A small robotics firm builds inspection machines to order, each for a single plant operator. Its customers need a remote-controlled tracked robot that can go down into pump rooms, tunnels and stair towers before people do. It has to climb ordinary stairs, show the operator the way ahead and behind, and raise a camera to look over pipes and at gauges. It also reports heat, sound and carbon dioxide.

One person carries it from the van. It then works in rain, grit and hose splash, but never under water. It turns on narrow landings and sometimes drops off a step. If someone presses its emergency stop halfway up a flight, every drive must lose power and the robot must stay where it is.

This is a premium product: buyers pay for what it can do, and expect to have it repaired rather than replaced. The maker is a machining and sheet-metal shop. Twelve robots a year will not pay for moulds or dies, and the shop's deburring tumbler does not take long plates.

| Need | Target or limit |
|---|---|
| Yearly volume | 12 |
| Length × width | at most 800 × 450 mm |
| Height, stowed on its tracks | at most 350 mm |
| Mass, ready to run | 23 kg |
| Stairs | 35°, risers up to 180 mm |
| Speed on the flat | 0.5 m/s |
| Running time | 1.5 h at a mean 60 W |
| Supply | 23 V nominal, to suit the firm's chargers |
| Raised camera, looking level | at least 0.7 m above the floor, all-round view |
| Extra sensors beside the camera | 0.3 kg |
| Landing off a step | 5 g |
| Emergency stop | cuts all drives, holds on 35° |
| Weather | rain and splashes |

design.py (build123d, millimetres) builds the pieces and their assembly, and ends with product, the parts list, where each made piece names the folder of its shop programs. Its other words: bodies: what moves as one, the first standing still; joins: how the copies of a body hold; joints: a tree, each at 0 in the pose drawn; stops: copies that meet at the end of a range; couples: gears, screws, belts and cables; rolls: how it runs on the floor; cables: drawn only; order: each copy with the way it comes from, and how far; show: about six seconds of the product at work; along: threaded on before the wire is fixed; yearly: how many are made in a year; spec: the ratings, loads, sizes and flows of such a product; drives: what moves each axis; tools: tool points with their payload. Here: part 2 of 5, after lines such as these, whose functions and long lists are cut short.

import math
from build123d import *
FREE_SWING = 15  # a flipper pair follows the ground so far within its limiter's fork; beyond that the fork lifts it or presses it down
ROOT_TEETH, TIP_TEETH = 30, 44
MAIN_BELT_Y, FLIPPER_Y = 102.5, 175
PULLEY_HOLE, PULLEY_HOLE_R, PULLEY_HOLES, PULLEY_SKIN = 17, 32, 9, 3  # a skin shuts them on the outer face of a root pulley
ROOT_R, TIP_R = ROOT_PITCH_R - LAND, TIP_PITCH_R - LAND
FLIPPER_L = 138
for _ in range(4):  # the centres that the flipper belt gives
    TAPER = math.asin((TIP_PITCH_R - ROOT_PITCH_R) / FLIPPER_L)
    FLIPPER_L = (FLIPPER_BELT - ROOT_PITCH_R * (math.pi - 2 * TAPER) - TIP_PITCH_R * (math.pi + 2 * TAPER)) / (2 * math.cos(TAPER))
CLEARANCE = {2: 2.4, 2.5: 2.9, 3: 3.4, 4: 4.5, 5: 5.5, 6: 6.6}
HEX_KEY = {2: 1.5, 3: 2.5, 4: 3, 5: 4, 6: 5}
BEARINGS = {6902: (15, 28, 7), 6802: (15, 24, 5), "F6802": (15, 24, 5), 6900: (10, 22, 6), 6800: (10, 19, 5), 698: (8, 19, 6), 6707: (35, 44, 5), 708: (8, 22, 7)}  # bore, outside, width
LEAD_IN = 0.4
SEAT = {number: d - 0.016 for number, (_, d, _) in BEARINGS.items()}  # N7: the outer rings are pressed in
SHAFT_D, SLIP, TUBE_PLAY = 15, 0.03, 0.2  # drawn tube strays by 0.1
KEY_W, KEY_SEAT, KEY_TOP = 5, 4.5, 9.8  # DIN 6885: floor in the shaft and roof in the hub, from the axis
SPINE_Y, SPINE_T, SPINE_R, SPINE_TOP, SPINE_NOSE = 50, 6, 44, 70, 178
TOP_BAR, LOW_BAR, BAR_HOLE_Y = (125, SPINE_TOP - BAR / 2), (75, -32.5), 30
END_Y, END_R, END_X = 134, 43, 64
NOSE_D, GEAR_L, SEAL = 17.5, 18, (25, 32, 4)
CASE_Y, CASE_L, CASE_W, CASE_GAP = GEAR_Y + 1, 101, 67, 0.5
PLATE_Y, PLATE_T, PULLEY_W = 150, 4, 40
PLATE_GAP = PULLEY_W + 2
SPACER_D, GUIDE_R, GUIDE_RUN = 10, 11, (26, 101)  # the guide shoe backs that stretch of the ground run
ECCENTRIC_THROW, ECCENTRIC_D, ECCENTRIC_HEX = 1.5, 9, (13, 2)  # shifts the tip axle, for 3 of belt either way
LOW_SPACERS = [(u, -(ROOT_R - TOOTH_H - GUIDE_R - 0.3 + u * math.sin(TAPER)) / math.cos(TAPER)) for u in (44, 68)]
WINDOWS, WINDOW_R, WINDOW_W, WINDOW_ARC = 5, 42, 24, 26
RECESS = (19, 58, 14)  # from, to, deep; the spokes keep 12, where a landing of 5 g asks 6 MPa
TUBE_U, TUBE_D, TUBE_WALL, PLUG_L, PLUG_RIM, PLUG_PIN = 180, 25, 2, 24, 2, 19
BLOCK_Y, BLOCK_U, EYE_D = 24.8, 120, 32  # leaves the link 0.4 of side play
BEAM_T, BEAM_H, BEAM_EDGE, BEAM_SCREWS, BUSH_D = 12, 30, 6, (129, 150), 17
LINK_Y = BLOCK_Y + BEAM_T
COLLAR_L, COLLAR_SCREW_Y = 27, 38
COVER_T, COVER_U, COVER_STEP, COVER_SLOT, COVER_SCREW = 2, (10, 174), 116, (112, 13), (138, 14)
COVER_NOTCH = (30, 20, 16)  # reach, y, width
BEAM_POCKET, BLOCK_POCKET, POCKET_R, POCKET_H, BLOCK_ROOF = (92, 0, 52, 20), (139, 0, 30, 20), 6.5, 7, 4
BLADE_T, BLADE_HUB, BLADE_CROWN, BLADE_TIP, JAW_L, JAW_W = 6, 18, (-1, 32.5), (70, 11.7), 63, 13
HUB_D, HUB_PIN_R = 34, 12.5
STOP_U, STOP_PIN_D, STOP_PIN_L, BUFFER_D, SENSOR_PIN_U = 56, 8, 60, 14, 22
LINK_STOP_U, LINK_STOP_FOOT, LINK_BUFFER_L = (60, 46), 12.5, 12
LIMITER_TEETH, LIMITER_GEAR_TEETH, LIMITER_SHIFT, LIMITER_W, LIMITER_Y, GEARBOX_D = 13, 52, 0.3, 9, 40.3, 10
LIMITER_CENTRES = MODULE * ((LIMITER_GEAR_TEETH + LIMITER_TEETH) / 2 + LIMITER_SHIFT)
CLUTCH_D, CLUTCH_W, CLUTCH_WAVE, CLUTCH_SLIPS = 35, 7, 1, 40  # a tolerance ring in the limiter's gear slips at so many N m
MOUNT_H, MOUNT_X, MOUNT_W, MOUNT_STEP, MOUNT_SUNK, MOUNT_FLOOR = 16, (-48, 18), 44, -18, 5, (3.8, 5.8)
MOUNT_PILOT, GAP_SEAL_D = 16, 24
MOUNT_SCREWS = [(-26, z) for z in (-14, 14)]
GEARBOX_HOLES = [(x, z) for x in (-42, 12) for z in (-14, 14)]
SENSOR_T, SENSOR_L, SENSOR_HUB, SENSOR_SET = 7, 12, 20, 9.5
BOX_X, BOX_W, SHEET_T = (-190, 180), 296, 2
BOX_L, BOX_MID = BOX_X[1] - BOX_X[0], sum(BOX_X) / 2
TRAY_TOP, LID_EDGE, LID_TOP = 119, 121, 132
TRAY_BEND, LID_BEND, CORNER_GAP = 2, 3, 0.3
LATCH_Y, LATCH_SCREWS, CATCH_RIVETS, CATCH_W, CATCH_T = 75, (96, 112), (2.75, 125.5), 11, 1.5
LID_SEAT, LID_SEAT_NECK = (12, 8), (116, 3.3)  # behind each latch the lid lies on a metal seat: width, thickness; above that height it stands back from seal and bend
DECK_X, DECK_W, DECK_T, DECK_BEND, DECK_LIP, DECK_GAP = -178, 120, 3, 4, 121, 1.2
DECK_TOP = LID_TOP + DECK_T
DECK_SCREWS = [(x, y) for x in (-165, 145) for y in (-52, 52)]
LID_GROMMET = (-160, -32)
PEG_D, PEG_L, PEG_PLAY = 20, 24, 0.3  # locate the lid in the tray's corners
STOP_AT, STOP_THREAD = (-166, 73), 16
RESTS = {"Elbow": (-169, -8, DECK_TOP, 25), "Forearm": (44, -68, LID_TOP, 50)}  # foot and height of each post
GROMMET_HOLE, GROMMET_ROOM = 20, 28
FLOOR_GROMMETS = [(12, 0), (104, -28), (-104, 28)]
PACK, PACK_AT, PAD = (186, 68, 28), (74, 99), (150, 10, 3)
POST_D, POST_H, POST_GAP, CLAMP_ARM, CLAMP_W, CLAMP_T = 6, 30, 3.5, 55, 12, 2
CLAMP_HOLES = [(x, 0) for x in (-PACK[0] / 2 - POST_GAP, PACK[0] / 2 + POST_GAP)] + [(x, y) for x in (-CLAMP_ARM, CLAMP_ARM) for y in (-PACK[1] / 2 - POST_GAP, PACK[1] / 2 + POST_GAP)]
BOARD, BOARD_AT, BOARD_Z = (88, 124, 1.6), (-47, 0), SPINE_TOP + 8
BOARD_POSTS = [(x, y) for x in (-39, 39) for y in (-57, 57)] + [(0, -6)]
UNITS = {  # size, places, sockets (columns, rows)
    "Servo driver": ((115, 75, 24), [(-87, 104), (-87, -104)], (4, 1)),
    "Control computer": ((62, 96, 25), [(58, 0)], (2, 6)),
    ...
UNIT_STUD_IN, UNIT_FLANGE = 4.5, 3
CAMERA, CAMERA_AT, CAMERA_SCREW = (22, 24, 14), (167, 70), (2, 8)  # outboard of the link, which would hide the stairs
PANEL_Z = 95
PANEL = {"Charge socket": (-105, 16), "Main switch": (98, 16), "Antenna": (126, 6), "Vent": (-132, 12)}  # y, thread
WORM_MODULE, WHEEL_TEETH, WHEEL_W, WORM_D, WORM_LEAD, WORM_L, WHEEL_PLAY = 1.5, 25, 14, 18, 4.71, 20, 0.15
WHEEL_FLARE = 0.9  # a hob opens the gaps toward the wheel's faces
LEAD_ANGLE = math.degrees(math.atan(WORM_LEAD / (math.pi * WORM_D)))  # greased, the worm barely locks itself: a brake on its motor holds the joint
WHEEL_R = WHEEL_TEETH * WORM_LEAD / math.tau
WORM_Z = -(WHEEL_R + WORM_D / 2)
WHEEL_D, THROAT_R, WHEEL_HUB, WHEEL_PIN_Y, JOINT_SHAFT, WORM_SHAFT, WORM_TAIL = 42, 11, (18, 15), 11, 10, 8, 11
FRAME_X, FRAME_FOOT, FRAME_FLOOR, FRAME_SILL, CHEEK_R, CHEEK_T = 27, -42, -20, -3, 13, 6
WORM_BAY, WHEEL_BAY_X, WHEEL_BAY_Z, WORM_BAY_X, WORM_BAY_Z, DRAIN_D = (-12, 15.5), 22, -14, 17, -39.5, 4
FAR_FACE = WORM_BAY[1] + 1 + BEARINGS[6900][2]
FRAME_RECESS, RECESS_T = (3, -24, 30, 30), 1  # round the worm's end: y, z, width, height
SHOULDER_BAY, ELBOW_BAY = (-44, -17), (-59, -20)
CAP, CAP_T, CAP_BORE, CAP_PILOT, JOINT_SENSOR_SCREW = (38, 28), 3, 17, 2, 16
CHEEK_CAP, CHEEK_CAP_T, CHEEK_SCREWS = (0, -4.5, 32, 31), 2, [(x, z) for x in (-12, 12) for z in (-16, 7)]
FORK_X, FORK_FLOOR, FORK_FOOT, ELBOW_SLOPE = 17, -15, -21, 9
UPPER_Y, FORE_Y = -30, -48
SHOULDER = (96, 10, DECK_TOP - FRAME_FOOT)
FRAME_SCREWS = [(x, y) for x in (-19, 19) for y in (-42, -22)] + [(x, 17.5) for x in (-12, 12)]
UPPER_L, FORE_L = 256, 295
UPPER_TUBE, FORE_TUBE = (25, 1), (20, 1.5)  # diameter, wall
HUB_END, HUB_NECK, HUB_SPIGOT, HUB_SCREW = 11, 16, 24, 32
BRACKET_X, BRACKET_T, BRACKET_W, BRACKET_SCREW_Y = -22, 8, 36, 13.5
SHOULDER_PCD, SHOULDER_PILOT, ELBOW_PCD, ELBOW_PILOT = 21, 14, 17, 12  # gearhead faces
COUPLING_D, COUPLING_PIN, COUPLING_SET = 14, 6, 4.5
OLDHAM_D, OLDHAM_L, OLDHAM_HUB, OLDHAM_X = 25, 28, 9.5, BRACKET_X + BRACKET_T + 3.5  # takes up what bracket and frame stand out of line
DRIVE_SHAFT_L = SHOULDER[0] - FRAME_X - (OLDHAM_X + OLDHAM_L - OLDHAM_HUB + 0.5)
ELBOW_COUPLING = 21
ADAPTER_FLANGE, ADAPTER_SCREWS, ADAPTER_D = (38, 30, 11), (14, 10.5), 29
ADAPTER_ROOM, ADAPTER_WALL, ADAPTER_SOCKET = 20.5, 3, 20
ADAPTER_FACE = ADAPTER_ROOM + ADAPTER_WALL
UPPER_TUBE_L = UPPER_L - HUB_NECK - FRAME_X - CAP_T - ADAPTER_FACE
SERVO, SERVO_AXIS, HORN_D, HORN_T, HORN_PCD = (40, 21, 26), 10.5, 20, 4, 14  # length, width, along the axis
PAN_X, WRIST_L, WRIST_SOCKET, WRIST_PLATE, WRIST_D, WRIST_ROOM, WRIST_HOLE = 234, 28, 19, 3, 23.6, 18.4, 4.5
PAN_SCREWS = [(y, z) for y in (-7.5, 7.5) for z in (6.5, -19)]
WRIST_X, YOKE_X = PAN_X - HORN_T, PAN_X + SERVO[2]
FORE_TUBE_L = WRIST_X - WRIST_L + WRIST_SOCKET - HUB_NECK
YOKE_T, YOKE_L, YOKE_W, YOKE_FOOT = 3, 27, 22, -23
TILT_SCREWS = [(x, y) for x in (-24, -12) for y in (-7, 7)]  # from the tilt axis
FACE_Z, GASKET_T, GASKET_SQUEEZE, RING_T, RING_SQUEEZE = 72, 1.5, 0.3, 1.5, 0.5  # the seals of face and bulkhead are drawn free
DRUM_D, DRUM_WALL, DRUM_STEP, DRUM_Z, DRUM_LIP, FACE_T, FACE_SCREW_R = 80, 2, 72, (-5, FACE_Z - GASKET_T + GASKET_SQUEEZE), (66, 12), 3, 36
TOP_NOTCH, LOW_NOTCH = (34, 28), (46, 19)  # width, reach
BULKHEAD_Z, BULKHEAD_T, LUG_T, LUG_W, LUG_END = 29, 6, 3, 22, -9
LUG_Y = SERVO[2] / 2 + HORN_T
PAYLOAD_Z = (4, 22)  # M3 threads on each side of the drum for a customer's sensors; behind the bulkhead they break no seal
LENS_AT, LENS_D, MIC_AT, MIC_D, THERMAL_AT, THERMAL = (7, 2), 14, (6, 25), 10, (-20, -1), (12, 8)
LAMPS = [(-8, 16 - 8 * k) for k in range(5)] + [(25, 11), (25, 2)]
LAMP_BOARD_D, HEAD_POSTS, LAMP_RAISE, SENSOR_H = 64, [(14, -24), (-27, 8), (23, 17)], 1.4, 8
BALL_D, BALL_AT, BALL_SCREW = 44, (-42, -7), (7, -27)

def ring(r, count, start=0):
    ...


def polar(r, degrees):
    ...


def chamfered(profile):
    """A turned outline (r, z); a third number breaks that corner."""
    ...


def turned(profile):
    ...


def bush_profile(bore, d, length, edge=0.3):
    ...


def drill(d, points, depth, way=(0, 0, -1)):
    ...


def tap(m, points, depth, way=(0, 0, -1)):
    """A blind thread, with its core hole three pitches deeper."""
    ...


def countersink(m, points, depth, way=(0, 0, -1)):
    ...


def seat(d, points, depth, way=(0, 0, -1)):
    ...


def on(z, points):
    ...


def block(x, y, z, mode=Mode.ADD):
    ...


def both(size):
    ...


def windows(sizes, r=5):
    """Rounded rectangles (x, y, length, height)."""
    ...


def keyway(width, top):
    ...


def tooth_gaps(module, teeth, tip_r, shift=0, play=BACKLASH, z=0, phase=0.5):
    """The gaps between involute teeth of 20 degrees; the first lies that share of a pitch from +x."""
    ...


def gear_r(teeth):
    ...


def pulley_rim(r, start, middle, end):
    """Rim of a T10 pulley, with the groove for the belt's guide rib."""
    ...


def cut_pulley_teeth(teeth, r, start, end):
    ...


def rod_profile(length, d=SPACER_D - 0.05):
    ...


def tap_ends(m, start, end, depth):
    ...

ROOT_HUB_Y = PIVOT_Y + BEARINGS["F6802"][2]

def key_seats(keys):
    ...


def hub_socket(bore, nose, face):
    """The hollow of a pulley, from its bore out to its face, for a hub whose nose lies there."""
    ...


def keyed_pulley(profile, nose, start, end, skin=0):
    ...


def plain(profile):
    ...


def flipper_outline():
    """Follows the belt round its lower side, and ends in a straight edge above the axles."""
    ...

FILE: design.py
def make_outer_plate():
    with BuildPart() as plate:
        extrude(flipper_outline(), PLATE_T, dir=(0, 0, 1))
        drill(CLEARANCE[6], [(0, 0, PLATE_T)], PLATE_T)
        drill(CLEARANCE[5], [(TUBE_U, 0, PLATE_T)], PLATE_T)  # passes the key for the cross tube's screw
    return plate.part


HALF_W = PULLEY_W / 2
STUB_SEAT, PULLEY_SEAT = HALF_W - BEARINGS[6900][2], BEARINGS[6900][1] / 2 - 0.045  # acetal takes a 6900 tighter than metal; shoulders shut it in
ROOT_PULLEY = [*hub_socket(20, ROOT_HUB_Y - FLIPPER_Y, -HALF_W), *pulley_rim(ROOT_R, -HALF_W, 0, HALF_W), (PULLEY_SEAT, HALF_W, LEAD_IN), (PULLEY_SEAT, STUB_SEAT), (10, STUB_SEAT)]


def make_root_pulley():
    return keyed_pulley(ROOT_PULLEY, ROOT_HUB_Y - FLIPPER_Y, -HALF_W, HALF_W, PULLEY_SKIN)


TIP_PULLEY = [(9, -STUB_SEAT), (PULLEY_SEAT, -STUB_SEAT), (PULLEY_SEAT, -HALF_W, LEAD_IN), *pulley_rim(TIP_R, -HALF_W, 0, HALF_W), (PULLEY_SEAT, HALF_W, LEAD_IN), (PULLEY_SEAT, STUB_SEAT), (9, STUB_SEAT)]


def make_tip_pulley():
    with BuildPart() as pulley:
        revolve(turned(TIP_PULLEY))
        cut_pulley_teeth(TIP_TEETH, TIP_R, -HALF_W, HALF_W)
        with BuildSketch(Plane.XY.offset(-HALF_W), Plane.XY.offset(HALF_W - RECESS[2])):
            Circle(RECESS[1])
            Circle(RECESS[0], mode=Mode.SUBTRACT)
        extrude(amount=RECESS[2], mode=Mode.SUBTRACT)
        with BuildSketch():
            with PolarLocations(0, WINDOWS):
                SlotArc(Edge.make_circle(WINDOW_R, start_angle=0, end_angle=WINDOW_ARC), WINDOW_W)
        extrude(amount=HALF_W, both=True, mode=Mode.SUBTRACT)
    return pulley.part


SHOULDER_RING = 13.5  # bears on the inner ring of a 6900
TIP_AXLE = [(0, 0), (SHOULDER_RING / 2, 0), (SHOULDER_RING / 2, 1), (5, 1), (5, PLATE_GAP, LEAD_IN), (0, PLATE_GAP)]
PIVOT_STUB = [(3, 0), (SHOULDER_RING / 2, 0), (SHOULDER_RING / 2, 1), (5, 1), (5, 8, LEAD_IN), (3, 8)]


def make_tip_axle():
    with BuildPart() as axle:
        revolve(turned(TIP_AXLE))
        tap_ends(4, 0, PLATE_GAP, 12)
    return axle.part


def make_axle_eccentric():
    """Is turned by its hexagon until the belt is taut; the tip axle's screw then clamps it to the plate. z = 0 lies on the plate."""
    with BuildPart() as bush:
        with BuildSketch():
            RegularPolygon(ECCENTRIC_HEX[0] / 2, 6, major_radius=False)
        extrude(amount=ECCENTRIC_HEX[1])
        Cylinder(ECCENTRIC_D / 2, PLATE_T - 0.3, align=(Align.CENTER, Align.CENTER, Align.MAX))
        drill(4.1, [(0, ECCENTRIC_THROW, ECCENTRIC_HEX[1])], ECCENTRIC_HEX[1] + PLATE_T)
    return bush.part


TIP_SPACER = bush_profile(10.1, SHOULDER_RING, 2 * STUB_SEAT, 0.2)


def make_tip_spacer():
    """Stands between the inner rings of a tip pulley's bearings."""
    return plain(TIP_SPACER)


def make_pivot_stub():
    return plain(PIVOT_STUB)


FLIPPER_SPACER = rod_profile(PLATE_GAP)


def make_flipper_spacer():
    with BuildPart() as spacer:
        revolve(turned(FLIPPER_SPACER))
        tap_ends(4, 0, PLATE_GAP, 10)
    return spacer.part


def make_guide_shoe():
    """About the flipper's pivot, with x along the ground run. Its ends reach in between the belt and the pulleys."""
    along = lambda u, v: tuple(Vector(u, v).rotate(Axis.Z, math.degrees(TAPER)))[:2]
    holes = [along(*p) for p in LOW_SPACERS]
    with BuildPart() as shoe:
        with BuildSketch() as outline:
            with Locations((GUIDE_RUN[0], holes[0][1])):
                Rectangle(GUIDE_RUN[1] - GUIDE_RUN[0], 2 * GUIDE_R, align=(Align.MIN, Align.CENTER))
            Circle(ROOT_R + 1, mode=Mode.SUBTRACT)
            with Locations(along(FLIPPER_L, 0)):
                Circle(TIP_R + ECCENTRIC_THROW + 1, mode=Mode.SUBTRACT)
            fillet(outline.vertices(), 1.5)
        extrude(amount=PLATE_GAP / 2 - 0.2, both=True)
        drill(SPACER_D + 0.3, on(PLATE_GAP / 2, holes), PLATE_GAP)
    return shoe.part


TUBE_END = PLATE_Y - PLUG_RIM


def make_cross_tube():
    with BuildPart() as tube:
        with BuildSketch():
            Circle(TUBE_D / 2)
            Circle(TUBE_D / 2 - TUBE_WALL, mode=Mode.SUBTRACT)
        extrude(amount=TUBE_END, both=True)
        drill(CLEARANCE[4], [(0, TUBE_D / 2, z) for z in both(COLLAR_SCREW_Y)], TUBE_D, (0, -1, 0))
        drill(3, [(0, TUBE_D / 2, z) for z in both(PLATE_Y - PLUG_PIN)], TUBE_D, (0, -1, 0))
    return tube.part


PLUG_R = (TUBE_D - TUBE_PLAY) / 2 - TUBE_WALL
TUBE_PLUG = [(0, 0), (TUBE_D / 2, 0, 0.3), (TUBE_D / 2, PLUG_RIM), (PLUG_R, PLUG_RIM), (PLUG_R, PLUG_L, 0.8), (0, PLUG_L)]


def make_tube_plug():
    with BuildPart() as plug:
        revolve(turned(TUBE_PLUG))
        tap(6, [(0, 0, 0)], 11, (0, 0, 1))
        drill(3, [(0, TUBE_D / 2, PLUG_PIN)], TUBE_D, (0, -1, 0))
    return plug.part


# Central link and limiter

def make_link_beam():
    """z = 0 is the inner face."""
    with BuildPart() as beam:
        block((-BEAM_H / 2, TUBE_U - 8), both(BEAM_H / 2), (0, BEAM_T))
        fillet(beam.edges().filter_by(Axis.X).group_by(Axis.Z)[-1], BEAM_EDGE)
        with BuildSketch():
            Circle(BEAM_H / 2)
            Rectangle(TUBE_U, BEAM_H, align=(Align.MIN, Align.CENTER))
            with Locations((TUBE_U, 0)):
                Circle(EYE_D / 2 + 0.2, mode=Mode.SUBTRACT)
        extrude(amount=BEAM_T, mode=Mode.INTERSECT)
        seat(BUSH_D, [(0, 0, BEAM_T)], BEAM_T)
        drill(CLEARANCE[5], [(u, 0, BEAM_T) for u in BEAM_SCREWS], BEAM_T)
        drill(10, [(u, 0, BEAM_T) for u in BEAM_SCREWS], 6)
        seat(STOP_PIN_D, [(STOP_U, 0, 0)], 7, (0, 0, 1))
        drill(3, [(SENSOR_PIN_U, 0, 0)], 7, (0, 0, 1))
        extrude(windows([BEAM_POCKET], POCKET_R), POCKET_H, mode=Mode.SUBTRACT)
    return beam.part


def make_link_block():
    with BuildPart() as link:
        with BuildSketch() as outline:
            with Locations((TUBE_U, 0)):
                Circle(EYE_D / 2)
                Rectangle(TUBE_U - BLOCK_U, BEAM_H, align=(Align.MAX, Align.CENTER))
            fillet([v for v in outline.vertices() if abs(abs(v.Y) - BEAM_H / 2) < 0.01 and v.X > BLOCK_U], 6.5)
        extrude(amount=BLOCK_Y, both=True)
        seat(TUBE_D + TUBE_PLAY, [(TUBE_U, 0, BLOCK_Y)], 2 * BLOCK_Y)
        for side in both(1):
            tap(5, [(u, 0, side * BLOCK_Y) for u in BEAM_SCREWS], 12, (0, 0, -side))
        tap(3, [(COVER_SCREW[0], BEAM_H / 2, z) for z in both(COVER_SCREW[1])], 7, (0, -1, 0))
        extrude(Plane.XZ.offset(BEAM_H / 2) * windows([BLOCK_POCKET], POCKET_R), BLOCK_ROOF - BEAM_H, mode=Mode.SUBTRACT)
    return link.part


LINK_COLLAR = bush_profile(TUBE_D + TUBE_PLAY, EYE_D, COLLAR_L, LEAD_IN)


def make_link_collar():
    with BuildPart() as collar:
        revolve(turned(LINK_COLLAR))
        countersink(4, [(0, EYE_D / 2, COLLAR_SCREW_Y - BLOCK_Y)], EYE_D, (0, -1, 0))
    return collar.part


def make_link_cover():
    with BuildPart() as cover:
        with BuildSketch() as outline:
            with Locations((COVER_U[0], 0)):
                Rectangle(COVER_STEP - COVER_U[0], 2 * LINK_Y - 2, align=(Align.MIN, Align.CENTER))
                Rectangle(COVER_U[1] - COVER_U[0] - 2, 2 * LINK_Y - 8, align=(Align.MIN, Align.CENTER))
            Rectangle(*COVER_SLOT, align=(Align.MIN, Align.CENTER), mode=Mode.SUBTRACT)
            with Locations(*[(0, y) for y in both(COVER_NOTCH[1])]):
                Rectangle(COVER_NOTCH[0], COVER_NOTCH[2], align=(Align.MIN, Align.CENTER), mode=Mode.SUBTRACT)
            fillet(outline.vertices(), 1)
            with Locations(*[(COVER_SCREW[0], y) for y in both(COVER_SCREW[1])]):
                Circle(CLEARANCE[3] / 2, mode=Mode.SUBTRACT)
        extrude(amount=COVER_T)
    return cover.part


LINK_STOP = [
    (0, 0), (BUFFER_D / 2, 0, 0.3), (BUFFER_D / 2, LINK_STOP_FOOT, 0.3), (STOP_PIN_D / 2, LINK_STOP_FOOT),
    (STOP_PIN_D / 2, LINK_STOP_FOOT + LINK_BUFFER_L, LEAD_IN), (0, LINK_STOP_FOOT + LINK_BUFFER_L)]


def make_link_stop():
    """Stands on the inside of a spine plate, and carries a buffer over the link's beam."""
    with BuildPart() as stop:
        revolve(turned(LINK_STOP))
        tap(5, [(0, 0, 0)], 9.5, (0, 0, 1))
    return stop.part


LIMITER_END = SPINE_Y + BEARINGS[6802][2]
CLUTCH_Y, COLLAR_ENDS = -LIMITER_Y - LIMITER_W / 2, (0.4 - SPINE_Y, 0.2 - LIMITER_Y)
LIMITER_SHAFT = [
    (0, -LIMITER_END), (SHAFT_D / 2, -LIMITER_END, 0.5), (SHAFT_D / 2, -SPINE_Y), (NOSE_D / 2, -SPINE_Y), (NOSE_D / 2, COLLAR_ENDS[0]), (CLUTCH_D / 2, COLLAR_ENDS[0], 0.3),
    *[(CLUTCH_D / 2 - deep, CLUTCH_Y + side * CLUTCH_W / 2) for side, deep in ((-1, 0), (-1, CLUTCH_WAVE), (1, CLUTCH_WAVE), (1, 0))], (CLUTCH_D / 2, COLLAR_ENDS[1], 0.3),
    (GAP_SEAL_D / 2 - 0.15, COLLAR_ENDS[1]), (GAP_SEAL_D / 2 - 0.15, SENSOR_L - SPINE_Y, 0.3), (SHAFT_D / 2, SENSOR_L - SPINE_Y), (SHAFT_D / 2, LIMITER_END, 0.5), (0, LIMITER_END)]
LIMITER_KEYS = [((25 - BLADE_T) / 2, 25)]
HUB_L, HUB_PINS = BLOCK_Y - BLADE_T / 2 - 0.2, ring(HUB_PIN_R, 3, 60)
BLADE_HUB_PROFILE = bush_profile(SHAFT_D + SLIP, HUB_D, HUB_L)
BLADE_SPACER = bush_profile(SHAFT_D + 0.1, SENSOR_HUB, HUB_L - SENSOR_L)


def make_limiter_shaft():
    with BuildPart() as shaft:
        revolve(turned(LIMITER_SHAFT))
        extrude(key_seats(LIMITER_KEYS), SHAFT_D, mode=Mode.SUBTRACT)
    return shaft.part


def make_limiter_blade():
    """A fork round the link's stop pin: the finger presses the flippers down, the jaw lifts them."""
    jaw = lambda u, v: Vector(u, v).rotate(Axis.Z, -FREE_SWING)
    r = BUFFER_D / 2
    with BuildPart() as blade:
        with BuildSketch() as outline:
            with BuildLine():
                Polyline(polar(BLADE_HUB, 170), BLADE_CROWN, BLADE_TIP, (BLADE_TIP[0], r), (BLADE_HUB + 4, r), jaw(BLADE_HUB + 4, -r), jaw(JAW_L, -r), jaw(JAW_L, -r - JAW_W), jaw(0, -BLADE_HUB))
                ThreePointArc(jaw(0, -BLADE_HUB), polar(BLADE_HUB, 200), polar(BLADE_HUB, 170))
            make_face()
            fillet([v for v in outline.vertices() if 0 < v.X < 30], 4)
            fillet([v for v in outline.vertices() if Vector(v).length > 33], 1.5)
        extrude(amount=BLADE_T, dir=(0, 0, 1))
        drill(SHAFT_D + SLIP, [(0, 0, BLADE_T)], BLADE_T)
        keyway(KEY_W, KEY_TOP)
        drill(4, on(BLADE_T, HUB_PINS), BLADE_T)
    return blade.part


def make_blade_hub():
    """Is pinned to the blade, and gives its key the length that the blade lacks."""
    with BuildPart() as hub:
        revolve(turned(BLADE_HUB_PROFILE))
        keyway(KEY_W, KEY_TOP)
        drill(4, on(HUB_L, HUB_PINS), HUB_L)
    return hub.part


def make_blade_spacer():
    return plain(BLADE_SPACER)


def make_limiter_mount():
    """Is the greased case of the limiter's gears, and the spine plate is its lid. About the pinion; z = 0 carries the gearbox."""
    pad = [(sum(MOUNT_X) / 2, 0, MOUNT_X[1] - MOUNT_X[0], MOUNT_W)]
    with BuildPart() as mount:
        extrude(windows(pad, 3), MOUNT_FLOOR[0])
        with BuildSketch(Plane.XY.offset(MOUNT_FLOOR[0])) as outline:
            add(windows(pad, 3))
            with Locations((LIMITER_CENTRES, 0)):
                Circle(END_R)
            fillet([v for v in outline.vertices() if abs(abs(v.Y) - MOUNT_W / 2) < 0.01 and v.X > 0], 6)
        extrude(amount=MOUNT_H - MOUNT_FLOOR[0])
        with BuildSketch(Plane.XY.offset(MOUNT_FLOOR[1])):
            with Locations((MOUNT_STEP, 0)):
                RectangleRounded(LIMITER_CENTRES, MOUNT_W - 5, 6, align=(Align.MIN, Align.CENTER))
            with Locations((LIMITER_CENTRES, 0)):
                Circle(gear_r(LIMITER_GEAR_TEETH) + CASE_GAP)
        extrude(amount=MOUNT_H, mode=Mode.SUBTRACT)
        seat(MOUNT_PILOT + SLIP, [(0, 0, 0)], MOUNT_FLOOR[1], (0, 0, 1))
        drill(GAP_SEAL_D, [(LIMITER_CENTRES, 0, MOUNT_FLOOR[1])], MOUNT_FLOOR[1])
        drill(CLEARANCE[4], on(MOUNT_H, GEARBOX_HOLES[:2]), MOUNT_H)
        drill(8, on(MOUNT_H, GEARBOX_HOLES[:2]), MOUNT_H - MOUNT_SUNK)
        countersink(4, on(MOUNT_FLOOR[1], GEARBOX_HOLES[2:]), MOUNT_FLOOR[1])
        drill(5, on(MOUNT_H, MOUNT_SCREWS), MOUNT_H)
    return mount.part


# Box

def wall_section(plane, height, radius, t=SHEET_T):
    """A bend and its wall, from where the flat sheet ends."""
    with BuildSketch(plane) as section:
        with Locations((0, radius + t)):
            Circle(radius + t)
            Circle(radius, mode=Mode.SUBTRACT)
        Rectangle(radius + t, radius + t, align=(Align.MIN, Align.MIN), mode=Mode.INTERSECT)
        with Locations((radius, radius + t)):
            Rectangle(t, height - radius - t, align=(Align.MIN, Align.MIN))
    return section.sketch


def fold_pan(height, radius):
    """A sheet with four walls, which meet edge to edge in the corners."""
    out = radius + SHEET_T
    x, y = BOX_L / 2 - out, BOX_W / 2 - out
    block(both(x), both(y), (0, SHEET_T))
    for side in both(1):
        extrude(wall_section(Plane((side * x, 0, 0), (side, 0, 0), (0, -side, 0)), height, radius), y, both=True)
        extrude(wall_section(Plane((0, side * y, 0), (0, side, 0), (side, 0, 0)), height, radius), x, both=True)
        block((side * (x + radius), side * BOX_L / 2), both(y + radius - CORNER_GAP), (out, height))
        block(both(x + radius - CORNER_GAP), (side * (y + radius), side * BOX_W / 2), (out, height))


def unit_holes(size):
    return [(side * (size[0] / 2 - UNIT_STUD_IN), side * (size[1] / 2 - UNIT_STUD_IN)) for side in both(1)]


UNIT_STUDS = [(x + u, y + v) for size, places, _ in UNITS.values() for x, y in places for u, v in unit_holes(size)]
CAMERA_SCREWS = [(side * (CAMERA_AT[0] + CAMERA_SCREW[0]), side * CAMERA_AT[1] + y) for side in both(1) for y in both(CAMERA_SCREW[1])]
BOX_SCREWS = [(x, y) for x in both(TOP_BAR[0]) for y in both(BAR_HOLE_Y)]
BOARD_SCREWS = [(BOARD_AT[0] + x, BOARD_AT[1] + y) for x, y in BOARD_POSTS]
PEG_IN = SHEET_T + PEG_PLAY + PEG_D / 2
PEGS = [(BOX_MID + x, y) for x in both(BOX_L / 2 - PEG_IN) for y in both(BOX_W / 2 - PEG_IN)]
PACK_POSTS = [(PACK_AT[0] + u, y + v) for y in both(PACK_AT[1]) for u, v in CLAMP_HOLES]
CATCH_HOLES = [y + v for y in both(LATCH_Y) for v in both(CATCH_RIVETS[0])]
ARM_SCREWS = [(SHOULDER[0] + x, SHOULDER[1] + y) for x, y in FRAME_SCREWS] + [(BRACKET_X + BRACKET_T / 2, SHOULDER[1] + y) for y in both(BRACKET_SCREW_Y)]


def make_box_tray():
    floor = lambda points: [(x - BOX_MID, y, SHEET_T) for x, y in points]
    with BuildPart() as tray:
        fold_pan(TRAY_TOP - SPINE_TOP, TRAY_BEND)
        drill(CLEARANCE[5], floor(BOX_SCREWS), SHEET_T)
        drill(CLEARANCE[3], floor(CAMERA_SCREWS), SHEET_T)
        drill(3, floor(UNIT_STUDS + PACK_POSTS), SHEET_T)  # self-clinching studs M3
        drill(4.2, floor(BOARD_SCREWS), SHEET_T)  # self-clinching standoffs M3
        drill(GROMMET_HOLE, floor(FLOOR_GROMMETS), SHEET_T)
        for y, d in PANEL.values():
            drill(d + 0.2, [(-BOX_L / 2, y, PANEL_Z - SPINE_TOP)], SHEET_T, (1, 0, 0))
        for side in both(1):
            drill(CLEARANCE[3], [(side * BOX_L / 2, y, z - SPINE_TOP) for y in both(LATCH_Y) for z in LATCH_SCREWS], SHEET_T, (-side, 0, 0))
    return tray.part


def make_box_lid():
    """Lies on its back."""
    top = lambda points: [(x - BOX_MID, -y, SHEET_T) for x, y in points]
    with BuildPart() as lid:
        fold_pan(LID_TOP - LID_EDGE, LID_BEND)
        drill(CLEARANCE[4], top(ARM_SCREWS + DECK_SCREWS + [rest[:2] for rest in RESTS.values()]), SHEET_T)
        drill(3, top(PEGS), SHEET_T)  # self-clinching studs M3
        drill(STOP_THREAD + 0.2, top([STOP_AT]), SHEET_T)
        drill(GROMMET_HOLE, top([LID_GROMMET]), SHEET_T)
        for side in both(1):
            drill(2.1, [(side * BOX_L / 2, y, LID_TOP - CATCH_RIVETS[1]) for y in CATCH_HOLES], SHEET_T, (-side, 0, 0))
    return lid.part


def make_lid_seat():
    """Is the nut plate of a latch, which draws the lid down on its end. x is the height in the chassis; z = 0 is bedded in sealant on the wall."""
    with BuildPart() as pillar:
        block((LATCH_SCREWS[0] - 5, LID_TOP - SHEET_T), both(LID_SEAT[0] / 2), (0, -LID_SEAT[1]))
        block((LID_SEAT_NECK[0], LID_TOP), both(LID_SEAT[0]), (0, -LID_SEAT_NECK[1]), Mode.SUBTRACT)
        drill(3, [(x, 0, 0) for x in LATCH_SCREWS], LID_SEAT[1])
    return pillar.part


LID_PEG = [(0, 0), (6, 0, 0.3), (6, 11), (PEG_D / 2, 15), (PEG_D / 2, 17), (6, PEG_L), (0, PEG_L)]


def make_lid_peg():
    """Its taper leads the lid into the tray's corner; its neck leaves room for the seal."""
    with BuildPart() as peg:
        revolve(turned(LID_PEG))
        tap(3, [(0, 0, 0)], 9, (0, 0, 1))
    return peg.part


DECK_FLAT = BOX_X[1] + DECK_GAP - DECK_BEND


def make_arm_plate():
    """Lies on its back; its lip hooks over the front of the lid."""
    top = lambda points: [(x, -y, DECK_T) for x, y in points]
    with BuildPart() as plate:
        block((DECK_X, DECK_FLAT), both(DECK_W / 2), (0, DECK_T))
        fillet(plate.edges().filter_by(Axis.Z).group_by(Axis.X)[0], 5)
        extrude(wall_section(Plane((DECK_FLAT, 0, 0), (1, 0, 0), (0, -1, 0)), DECK_TOP - DECK_LIP, DECK_BEND, DECK_T), DECK_W / 2, both=True)
        drill(CLEARANCE[4], top(ARM_SCREWS + DECK_SCREWS + [RESTS["Elbow"][:2]]), DECK_T)
        drill(GROMMET_ROOM, top([LID_GROMMET]), DECK_T)
    return plate.part


def make_pack_clamp():
    """Lies on the six posts that fence a battery pack in."""
    with BuildPart() as clamp:
        with BuildSketch():
            SlotCenterToCenter(PACK[0] + 2 * POST_GAP, CLAMP_W)
            with Locations(*[(x, 0) for x in both(CLAMP_ARM)]):
                SlotCenterToCenter(PACK[1] + 2 * POST_GAP, CLAMP_W, rotation=90)
            with Locations(*CLAMP_HOLES):
                Circle(CLEARANCE[3] / 2, mode=Mode.SUBTRACT)
        extrude(amount=CLAMP_T)
    return clamp.part


def make_power_board():
    with BuildPart() as board:
        with BuildSketch():
            RectangleRounded(*BOARD[:2], 2)
            with Locations(*BOARD_POSTS):
                Circle(1.6, mode=Mode.SUBTRACT)
        extrude(amount=BOARD[2])
    return board.part


# Arm

ADAPTER_HOLES = [(y, z) for y in both(ADAPTER_SCREWS[0]) for z in both(ADAPTER_SCREWS[1])]
WORM_BORE, WORM_SEAT = BEARINGS[708][1] + 0.01, WORM_BAY_X + BEARINGS[708][2]  # H6
WORM_SHIM = (16, 21.9, 0.5)  # DIN 988, under the cap: picked from 0.3 to 0.9 in steps of 0.05 at assembly, it leaves the two angular-contact bearings 0 to 0.05 of play


def joint_frame(bay, tail, fork=False):
    """Three cheeks on a floor: the worm and its wheel lie in one bay, the arm's hub in the other, which may be a slim fork.
    The worm goes in with its bearings from the tail, +1 or -1 along x."""
    near, slope = bay[0] - CHEEK_T, ELBOW_SLOPE if fork else CHEEK_R - FRAME_SILL
    with BuildPart() as frame:
        with BuildSketch(Plane.XZ.offset(-FAR_FACE)) as side:
            Polygon((-FRAME_X, FRAME_FOOT), (FRAME_X, FRAME_FOOT), (FRAME_X, CHEEK_R - slope), (FRAME_X - slope, CHEEK_R), (slope - FRAME_X, CHEEK_R), (-FRAME_X, CHEEK_R - slope), align=None)
            fillet(side.vertices().group_by(Axis.Y)[-1], 6)
        extrude(amount=FAR_FACE - (bay[1] if fork else near))
        if fork:
            with BuildSketch(Plane.XZ.offset(-bay[1])):
                with Locations((0, CHEEK_R - 1)):
                    RectangleRounded(2 * FORK_X, CHEEK_R - 1 - FORK_FOOT, 3, align=(Align.CENTER, Align.MAX))
            extrude(amount=bay[1] - near)
        block(both(FRAME_X), bay, (FORK_FLOOR if fork else FRAME_FLOOR, CHEEK_R), Mode.SUBTRACT)
        block(both(FRAME_X), WORM_BAY, (FRAME_SILL, CHEEK_R), Mode.SUBTRACT)
        for x, y, z in ((WHEEL_BAY_X, WORM_BAY, WHEEL_BAY_Z), (WORM_BAY_X, both(-WORM_BAY[0]), WORM_BAY_Z)):
            extrude(Pos(0, 0, z) * windows([(0, sum(y) / 2, 2 * x, y[1] - y[0])], 5.5), FRAME_SILL - z, mode=Mode.SUBTRACT)
        drill(DRAIN_D, [(0, FAR_FACE, WORM_BAY_Z + DRAIN_D / 2)], FAR_FACE + WORM_BAY[0], (0, -1, 0))
        for number, y, way in ((6800, near, 1), (6900, FAR_FACE, -1)):
            seat(SEAT[number], [(0, y, 0)], BEARINGS[number][2], (0, way, 0))
        drill(16, [(0, FAR_FACE, 0)], FAR_FACE - near, (0, -1, 0))
        drill(3, [(x, FAR_FACE, 0) for x in both(JOINT_SENSOR_SCREW)], FAR_FACE - WORM_BAY[1], (0, -1, 0))
        seat(WORM_BORE, [(tail * FRAME_X, 0, WORM_Z)], FRAME_X + WORM_SEAT, (-tail, 0, 0))
        drill(CAP_BORE, [(FRAME_X, 0, WORM_Z)], 2 * FRAME_X, (-1, 0, 0))
        tap(3, [(tail * FRAME_X, y, WORM_Z + z) for y, z in ADAPTER_HOLES], 7, (-tail, 0, 0))
    return frame.part


def make_shoulder_frame():
    with BuildPart() as frame:
        add(joint_frame(SHOULDER_BAY, -1))
        extrude(Plane.YZ.offset(FRAME_X) * windows([FRAME_RECESS]), -RECESS_T, mode=Mode.SUBTRACT)
        tap(4, on(FRAME_FOOT, FRAME_SCREWS), 8, (0, 0, 1))
    return frame.part


def make_elbow_frame():
    with BuildPart() as frame:
        add(joint_frame(ELBOW_BAY, 1, fork=True))
        drill(3, [(x, ELBOW_BAY[0], z) for x, z in CHEEK_SCREWS[1::2]], CHEEK_T, (0, -1, 0))
        tap(3, [(x, ELBOW_BAY[0] - CHEEK_T, z) for x, z in CHEEK_SCREWS[::2]], 5, (0, 1, 0))
    return frame.part


def make_cheek_cap():
    """Shuts the elbow's outer bearing in."""
    with BuildPart() as cap:
        with BuildSketch():
            add(windows([CHEEK_CAP], 3))
            Circle(CAP_BORE / 2, mode=Mode.SUBTRACT)
            with Locations(*CHEEK_SCREWS):
                Circle(CLEARANCE[3] / 2, mode=Mode.SUBTRACT)
        extrude(amount=CHEEK_CAP_T)
    return cap.part

def make_bearing_cap():
    """z = 0 lies on the frame. The inner spigot takes the worm's thrust; the outer one centres the elbow's adapter."""
    inner = FRAME_X - WORM_SEAT - WORM_SHIM[2]
    spigot = bush_profile(CAP_BORE, BEARINGS[708][1] - SLIP, inner + CAP_T + CAP_PILOT)
    with BuildPart() as cap:
        with BuildSketch():
            RectangleRounded(*CAP, 3)
            Circle(CAP_BORE / 2, mode=Mode.SUBTRACT)
        extrude(amount=CAP_T)
        revolve(turned([(r, z - inner) for r, z, _ in spigot]))
        drill(CLEARANCE[3], on(CAP_T, ADAPTER_HOLES), CAP_T)
    return cap.part


WORM_R, WORM_ROOT, WORM_NECK = WORM_D / 2 + WORM_MODULE, WORM_D / 2 - 1.25 * WORM_MODULE, 6
WORM_GAP = WORM_LEAD / 2 - 2 * 1.25 * WORM_MODULE * math.tan(math.radians(20))  # at the root


def worm_profile(journal):
    return [
        (0, -WORM_SEAT), (journal / 2, -WORM_SEAT, 0.3), (journal / 2, -WORM_BAY_X), (WORM_NECK, -WORM_BAY_X), (WORM_NECK, -WORM_L / 2), (WORM_R, -WORM_L / 2, 1), (WORM_R, WORM_L / 2, 1), (WORM_NECK, WORM_L / 2),
        (WORM_NECK, WORM_BAY_X), (journal / 2, WORM_BAY_X), (journal / 2, FRAME_X + WORM_TAIL, 0.3), (0, FRAME_X + WORM_TAIL)]


def make_worm():
    """One start, right hand."""
    turns, flank = 3, (WORM_R + 0.2 - WORM_ROOT) * math.tan(math.radians(20))
    with BuildPart() as groove:
        with BuildLine():
            path = Helix(WORM_LEAD, WORM_LEAD, WORM_D / 2)
        with BuildSketch(Plane.XZ):
            Polygon((WORM_ROOT, -WORM_GAP / 2), (WORM_R + 0.2, -WORM_GAP / 2 - flank), (WORM_R + 0.2, WORM_GAP / 2 + flank), (WORM_ROOT, WORM_GAP / 2), align=None)
        sweep(path=path, is_frenet=True)
    with BuildPart() as worm:
        revolve(turned(worm_profile(WORM_SHAFT)))
        for k in range(-turns, turns):
            with Locations((0, 0, k * WORM_LEAD)):
                add(groove.part, mode=Mode.SUBTRACT)
        drill(3, [(WORM_SHAFT / 2, 0, FRAME_X + COUPLING_PIN)], WORM_SHAFT, (-1, 0, 0))
    return worm.part


def make_worm_wheel():
    """A stock wheel with a throat: its gaps curve round the worm, so that the teeth bear along lines."""
    hob, bore, half = Axis((WHEEL_R + THROAT_R, 0, 0), (0, 1, 0)), JOINT_SHAFT / 2 + 0.01, WHEEL_W / 2
    gap = lambda angle: tooth_gaps(WORM_LEAD / math.pi, WHEEL_TEETH, WHEEL_R + WORM_MODULE, play=WHEEL_PLAY + WHEEL_FLARE * (angle / 45) ** 2, phase=0)[0]
    shift = lambda angle: THROAT_R * math.radians(angle) * math.tan(math.radians(LEAD_ANGLE))
    with BuildPart() as cutter:
        loft([Pos(0, shift(angle), 0) * gap(angle).rotate(hob, angle) for angle in range(-45, 46, 15)])
    with BuildPart() as wheel:
        with BuildSketch(Plane.XZ):
            Polygon(*chamfered([(bore, -half, 0.3), (WHEEL_D / 2, -half), (WHEEL_D / 2, half), (WHEEL_HUB[0] / 2, half), (WHEEL_HUB[0] / 2, WHEEL_HUB[1], 0.3), (bore, WHEEL_HUB[1], 0.3)]), align=None)
            with Locations((WHEEL_R + THROAT_R, 0)):
                Circle(THROAT_R - WORM_MODULE, mode=Mode.SUBTRACT)
        revolve()
        with PolarLocations(0, WHEEL_TEETH):
            add(cutter.part, mode=Mode.SUBTRACT)
        drill(4, [(WHEEL_HUB[0] / 2, 0, WHEEL_PIN_Y)], WHEEL_HUB[0], (-1, 0, 0))
    return wheel.part


def shaft_profile(bay):
    near = bay[0] - CHEEK_T
    return [(0, near), (JOINT_SHAFT / 2, near, LEAD_IN), (JOINT_SHAFT / 2, FAR_FACE, LEAD_IN), (0, FAR_FACE)]


SHOULDER_SHAFT, ELBOW_SHAFT = shaft_profile(SHOULDER_BAY), shaft_profile(ELBOW_BAY)


def joint_shaft(profile, hub):
    with BuildPart() as shaft:
        revolve(turned(profile))
        tap(4, [(0, 0, profile[0][1])], 6, (0, 0, 1))
        tap(4, [(0, 0, profile[-1][1])], 5.5)
        drill(4, [(JOINT_SHAFT / 2, 0, z) for z in (WHEEL_PIN_Y, hub)], JOINT_SHAFT, (-1, 0, 0))
    return shaft.part


def make_shoulder_shaft():
    return joint_shaft(SHOULDER_SHAFT, UPPER_Y)


def make_elbow_shaft():
    return joint_shaft(ELBOW_SHAFT, FORE_Y)


def hub_profile(d, wall):
    spigot, end = (d - TUBE_PLAY) / 2 - wall, HUB_NECK + HUB_SPIGOT
    return [(0, -HUB_END), (d / 2, -HUB_END, 2), (d / 2, HUB_NECK), (spigot, HUB_NECK), (spigot, end, 0.8), (0, end)]


UPPER_HUB, FORE_HUB = hub_profile(*UPPER_TUBE), hub_profile(*FORE_TUBE)


def arm_hub(profile, d):
    with BuildPart() as hub:
        revolve(turned(profile))
        drill(JOINT_SHAFT + 0.02, [(0, d / 2, 0)], d, (0, -1, 0))
        drill(4, [(d / 2, 0, 0)], d, (-1, 0, 0))
        drill(3, [(d / 2, 0, HUB_SCREW)], d, (-1, 0, 0))
    return hub.part


def make_upper_hub():
    return arm_hub(UPPER_HUB, UPPER_TUBE[0])


def make_forearm_hub():
    return arm_hub(FORE_HUB, FORE_TUBE[0])


def arm_tube(d, wall, length):
    with BuildPart() as tube:
        with BuildSketch():
            Circle(d / 2)
            Circle(d / 2 - wall, mode=Mode.SUBTRACT)
        extrude(amount=length)
        drill(CLEARANCE[3], [(d / 2, 0, HUB_SCREW - HUB_NECK)], d, (-1, 0, 0))
    return tube.part


CABLE_HOLE, CABLE_HOLE_Z = 12, 45  # passes the elbow motor's plug of 8 x 3


def make_upper_tube():
    with BuildPart() as tube:
        add(arm_tube(*UPPER_TUBE, UPPER_TUBE_L))
        drill(CABLE_HOLE, [(0, UPPER_TUBE[0] / 2, CABLE_HOLE_Z)], UPPER_TUBE[0] / 2, (0, -1, 0))
        for x, y in ring(UPPER_TUBE[0] / 2, 4, 45):  # tapped together with the elbow adapter
            drill(3, [(x, y, UPPER_TUBE_L - ADAPTER_SOCKET / 2)], 2 * UPPER_TUBE[1], (-x, -y, 0))
    return tube.part


def make_forearm_tube():
    with BuildPart() as tube:
        add(arm_tube(*FORE_TUBE, FORE_TUBE_L))
        drill(3, [(FORE_TUBE[0] / 2, 0, FORE_TUBE_L - WRIST_SOCKET / 2)], FORE_TUBE[0], (-1, 0, 0))
    return tube.part


SOCKET_L, SOCKET_R, ELBOW_BORE_R = WORM_TAIL + 0.5, (WORM_SHAFT + SLIP) / 2, (4 + SLIP) / 2
WORM_SOCKET = [(SOCKET_R, SOCKET_L), (SOCKET_R, 0, 0.3), (COUPLING_D / 2, 0, 0.3)]
SHORT_COUPLING = [*WORM_SOCKET, (COUPLING_D / 2, ELBOW_COUPLING, 0.3), (ELBOW_BORE_R, ELBOW_COUPLING, 0.3), (ELBOW_BORE_R, SOCKET_L)]
DRIVE_SHAFT = [(0, SOCKET_L), *WORM_SOCKET, (COUPLING_D / 2, SOCKET_L + 4, 1), (WORM_SHAFT / 2 - 0.01, SOCKET_L + 4), (WORM_SHAFT / 2 - 0.01, DRIVE_SHAFT_L, LEAD_IN), (0, DRIVE_SHAFT_L)]
DRIVE_FLAT = WORM_SHAFT / 2 - 0.5


def make_shoulder_drive_shaft():
    """Lengthens the worm to the Oldham coupling, whose set screw bears on the flat."""
    with BuildPart() as shaft:
        revolve(turned(DRIVE_SHAFT))
        drill(3, [(COUPLING_D / 2, 0, COUPLING_PIN)], COUPLING_D, (-1, 0, 0))
        block(both(WORM_SHAFT), (DRIVE_FLAT, WORM_SHAFT), (DRIVE_SHAFT_L - OLDHAM_HUB, DRIVE_SHAFT_L), Mode.SUBTRACT)
    return shaft.part


def make_elbow_coupling():
    with BuildPart() as sleeve:
        revolve(turned(SHORT_COUPLING))
        drill(3, [(COUPLING_D / 2, 0, COUPLING_PIN)], COUPLING_D, (-1, 0, 0))
        drill(3, [(COUPLING_D / 2, 0, ELBOW_COUPLING - COUPLING_SET)], COUPLING_D / 2, (-1, 0, 0))
    return sleeve.part


def make_motor_bracket():
    """About the shoulder motor's shaft; z = 0 carries the gearhead."""
    foot = FRAME_FOOT - WORM_Z
    with BuildPart() as bracket:
        with BuildSketch() as outline:
            Polygon((-BRACKET_W / 2, foot), (BRACKET_W / 2, foot), (BRACKET_W / 2, 14), (-BRACKET_W / 2, 14), align=None)
            fillet(outline.vertices().group_by(Axis.Y)[-1], 12)
        extrude(amount=BRACKET_T)
        seat(SHOULDER_PILOT + SLIP, [(0, 0, 0)], BRACKET_T, (0, 0, 1))
        drill(CLEARANCE[3], on(BRACKET_T, ring(SHOULDER_PCD / 2, 4, 45)), BRACKET_T)
        tap(4, [(x, foot, BRACKET_T / 2) for x in both(BRACKET_SCREW_Y)], 8, (0, 1, 0))
    return bracket.part


def make_elbow_adapter():
    """Joins the upper tube to the elbow frame and carries the elbow motor, which lies in the tube."""
    end = ADAPTER_FACE + ADAPTER_SOCKET
    with BuildPart() as adapter:
        with BuildSketch():
            RectangleRounded(*ADAPTER_FLANGE[:2], 3)
        extrude(amount=ADAPTER_FLANGE[2])
        Cylinder(ADAPTER_D / 2, end, align=(Align.CENTER, Align.CENTER, Align.MIN))
        seat(UPPER_TUBE[0] + TUBE_PLAY, [(0, 0, end)], ADAPTER_SOCKET)
        seat(BEARINGS[708][1], [(0, 0, 0)], ADAPTER_ROOM, (0, 0, 1))
        drill(ELBOW_PILOT + SLIP, [(0, 0, end)], end)
        drill(CLEARANCE[2], on(ADAPTER_FACE, ring(ELBOW_PCD / 2, 3, 90)), ADAPTER_WALL)
        drill(CLEARANCE[3], on(ADAPTER_FLANGE[2], ADAPTER_HOLES), ADAPTER_FLANGE[2])
        for x, y in ring(ADAPTER_D / 2, 4, 45):
            drill(3, [(x, y, end - ADAPTER_SOCKET / 2)], 3, (-x, -y, 0))
        drill(4.5, [(0, -ADAPTER_D / 2, ELBOW_COUPLING - COUPLING_SET - CAP_T + 0.5)], ADAPTER_D / 2, (0, 1, 0))  # for the coupling's set screw; it lies under the folded arm and drains the room
    return adapter.part


WRIST_FLOOR = WRIST_L - WRIST_SOCKET
WRIST_BRACKET = [
    (WRIST_HOLE / 2, 0), (WRIST_D / 2, 0, 0.5), (WRIST_D / 2, WRIST_L, 0.5), ((FORE_TUBE[0] + TUBE_PLAY) / 2, WRIST_L, LEAD_IN), ((FORE_TUBE[0] + TUBE_PLAY) / 2, WRIST_FLOOR),
    (WRIST_ROOM / 2, WRIST_FLOOR), (WRIST_ROOM / 2, WRIST_PLATE), (WRIST_HOLE / 2, WRIST_PLATE)]


def make_wrist_bracket():
    """z = 0 lies on the pan servo's horn; the forearm tube goes in from the top, and a long key reaches the horn's screws through it."""
    with BuildPart() as bracket:
        revolve(turned(WRIST_BRACKET))
        drill(CLEARANCE[2], on(WRIST_PLATE, HORN_HOLES), WRIST_PLATE)
        drill(3, [(0, WRIST_D / 2, WRIST_L - WRIST_SOCKET / 2)], WRIST_D, (0, -1, 0))
    return bracket.part


def make_tilt_yoke():
    """z = 0 lies on the pan servo's back. The tilt servo lies on the shelf; nothing stands above it, where the head swings over."""
    shelf = -SERVO[1] / 2
    with BuildPart() as yoke:
        with BuildSketch():
            with Locations((0, SERVO_AXIS)):
                RectangleRounded(YOKE_W, SERVO_AXIS - YOKE_FOOT, 3, align=(Align.CENTER, Align.MAX))
        extrude(amount=YOKE_T)
        block(both(YOKE_W / 2), (shelf - YOKE_T, shelf), (0, YOKE_L))
        drill(CLEARANCE[2], on(YOKE_T, PAN_SCREWS), YOKE_T)
        drill(CLEARANCE[2], [(y, shelf, FORE_L + x - YOKE_X) for x, y in TILT_SCREWS], YOKE_T, (0, -1, 0))
    return yoke.part


DRUM_BORE = DRUM_D - 2 * DRUM_WALL
STEP_Z, LIP_Z = BULKHEAD_Z + BULKHEAD_T + RING_T - RING_SQUEEZE, DRUM_Z[1] - DRUM_LIP[1]
HEAD_DRUM = [
    (DRUM_BORE / 2, DRUM_Z[0], 0.5), (DRUM_D / 2, DRUM_Z[0], 0.5), (DRUM_D / 2, DRUM_Z[1]), (DRUM_LIP[0] / 2, DRUM_Z[1], 0.3), (DRUM_LIP[0] / 2, LIP_Z),
    (DRUM_STEP / 2, LIP_Z), (DRUM_STEP / 2, STEP_Z), (DRUM_BORE / 2, STEP_Z)]
DRUM_SCREW_Z = BULKHEAD_Z + BULKHEAD_T / 2


def make_head_drum():
    with BuildPart() as drum:
        revolve(turned(HEAD_DRUM))
        for side, (width, reach) in ((1, TOP_NOTCH), (-1, LOW_NOTCH)):
            with BuildSketch(Plane.XZ):
                with Locations((0, reach)):
                    RectangleRounded(width, 60, 5, align=(Align.CENTER, Align.MAX))
            extrude(amount=-side * DRUM_D, mode=Mode.SUBTRACT)
        tap(3, on(DRUM_Z[1], ring(FACE_SCREW_R, 4)), 7)
        for x, y in ring(DRUM_D / 2, 4, 45):
            drill(CLEARANCE[3], [(x, y, DRUM_SCREW_Z)], 2 * DRUM_WALL, (-x, -y, 0))
        for side in both(1):
            drill(3, [(side * DRUM_D / 2, 0, z) for z in PAYLOAD_Z], 2 * DRUM_WALL, (-side, 0, 0))
    return drum.part


def make_head_face():
    with BuildPart() as face:
        with BuildSketch():
            Circle(DRUM_D / 2)
            with Locations(THERMAL_AT):
                RectangleRounded(THERMAL[0] + 0.6, THERMAL[1] + 0.6, 2.4, mode=Mode.SUBTRACT)
        extrude(amount=FACE_T)
        drill(CLEARANCE[3], on(FACE_T, ring(FACE_SCREW_R, 4)), FACE_T)
        drill(LENS_D + 0.5, on(FACE_T, [LENS_AT]), FACE_T)
        drill(MIC_D + 0.6, on(FACE_T, [MIC_AT]), FACE_T)
        drill(3.6, on(FACE_T, LAMPS), FACE_T)
    return face.part


GASKET_HOLES = [  # the lens, the microphone and the lamps stretch theirs
    (LENS_AT, LENS_D - 0.8), (MIC_AT, MIC_D - 0.6), *[(p, 2.6) for p in LAMPS], *[(p, CLEARANCE[3]) for p in ring(FACE_SCREW_R, 4)]]


def make_face_gasket():
    """Is stuck to the back of the face; it seals the drum's rim and grips all that passes the face."""
    with BuildPart() as gasket:
        with BuildSketch():
            Circle(DRUM_D / 2 - 0.2)
            for place, d in GASKET_HOLES:
                with Locations(place):
                    Circle(d / 2, mode=Mode.SUBTRACT)
            with Locations(THERMAL_AT):
                RectangleRounded(THERMAL[0] - 0.4, THERMAL[1] - 0.4, 2, mode=Mode.SUBTRACT)
        extrude(amount=GASKET_T)
    return gasket.part


HEAD_CABLE_AT, HEAD_LEADS_AT = (-27.3, -8), (-11, -17)
BUNGS = {"Harness bung": (HEAD_CABLE_AT, 14, [(0, 0, 6)]), "Lead bung": (HEAD_LEADS_AT, 12, [(0, 0, 1.6)])}  # place, hole, cables; the holes pass the plugs
HEAD_CAMERA_SCREWS = [(LENS_AT[0] + x, LENS_AT[1] + y) for x, y in ((0, 11), (0, -11))]
GAS_AT, GAS_PORT = (0, 25), 6
GAS_SCREWS = [(x, GAS_AT[1]) for x in both(10)]


def make_head_bulkhead():
    """Its lugs sit on the two horns of the tilt servo."""
    with BuildPart() as bulkhead:
        with BuildSketch(Plane.XY.offset(BULKHEAD_Z)):
            Circle(DRUM_BORE / 2 - 0.05)
        extrude(amount=BULKHEAD_T)
        for side in both(1):
            block((side * (LUG_Y + 0.05), side * (LUG_Y + 0.05 + LUG_T)), both(LUG_W / 2), (LUG_END, BULKHEAD_Z))
            drill(CLEARANCE[2], [(side * (LUG_Y + 1 + LUG_T), y, z) for y, z in ring(HORN_PCD / 2, 4, 45)], LUG_T + 1, (-side, 0, 0))
        top = BULKHEAD_Z + BULKHEAD_T
        for place, d, _ in BUNGS.values():
            drill(d, on(top, [place]), BULKHEAD_T)
        drill(GAS_PORT, on(top, [GAS_AT]), BULKHEAD_T)
        drill(CLEARANCE[3], on(top, HEAD_POSTS), BULKHEAD_T)
        drill(CLEARANCE[2], on(top, HEAD_CAMERA_SCREWS + GAS_SCREWS + [(x, BALL_SCREW[1]) for x in both(BALL_SCREW[0])]), BULKHEAD_T)
        for x, y in ring(DRUM_BORE / 2, 4, 45):
            tap(3, [(x, y, DRUM_SCREW_Z)], 9, (-x, -y, 0))
    return bulkhead.part


PIN_PITCH, LENS_ROOM = 2.54, LENS_D + 2


def pin_row(count, at=(0, 0)):
    return [(at[0] + (k - (count - 1) / 2) * PIN_PITCH, at[1]) for k in range(count)]


def make_head_board():
    with BuildPart() as board:
        with BuildSketch():
            Circle(LAMP_BOARD_D / 2)
            for d, places in ((LENS_ROOM, [LENS_AT]), (3.2, HEAD_POSTS), (1, pin_row(2, MIC_AT) + pin_row(4, THERMAL_AT)), (0.9, [p for lamp in LAMPS for p in pin_row(2, lamp)])):
                with Locations(*places):
                    Circle(d / 2, mode=Mode.SUBTRACT)
        extrude(amount=BOARD[2])
    return board.part


# Bought parts

def hex_socket(key, top, depth):
    with BuildSketch(Plane.XY.offset(top)) as socket:
        RegularPolygon(key / 2, 6, major_radius=False)
    extrude(socket.sketch, -depth, mode=Mode.SUBTRACT)


def shank(m, length):
    return [(0, -length), (m / 2, -length, 0.12 * m)]


def make_cap_screw(m, length):
    head = {2: 3.8, 3: 5.5, 4: 7, 5: 8.5}[m] / 2
    with BuildPart() as screw:
        revolve(turned([*shank(m, length), (m / 2, 0), (head, 0), (head, m, 0.1 * m), (0, m)]))
        hex_socket(HEX_KEY[m], m, 0.55 * m)
    return screw.part


def make_button_screw(m, length):
    head, high = {3: 5.7, 4: 7.6, 5: 9.5, 6: 10.5}[m] / 2, 0.55 * m
    with BuildPart() as screw:
        with BuildSketch(Plane.XZ):
            with BuildLine():
                Polyline((0.4 * m, high), (0, high), (0, -length), (0.38 * m, -length), (m / 2, 0.12 * m - length), (m / 2, 0), (head, 0), (head, 0.15 * high))
                RadiusArc((head, 0.15 * high), (0.4 * m, high), -1.1 * m)
            make_face()
        revolve()
        hex_socket(0.6 * m, high, 0.35 * m)
    return screw.part


def make_sunk_screw(m, length):
    with BuildPart() as screw:
        revolve(turned([*shank(m, length), (m / 2, -0.62 * m), (1.12 * m, 0), (0, 0)]))
        hex_socket(0.625 * m, 0, 0.4 * m)
    return screw.part
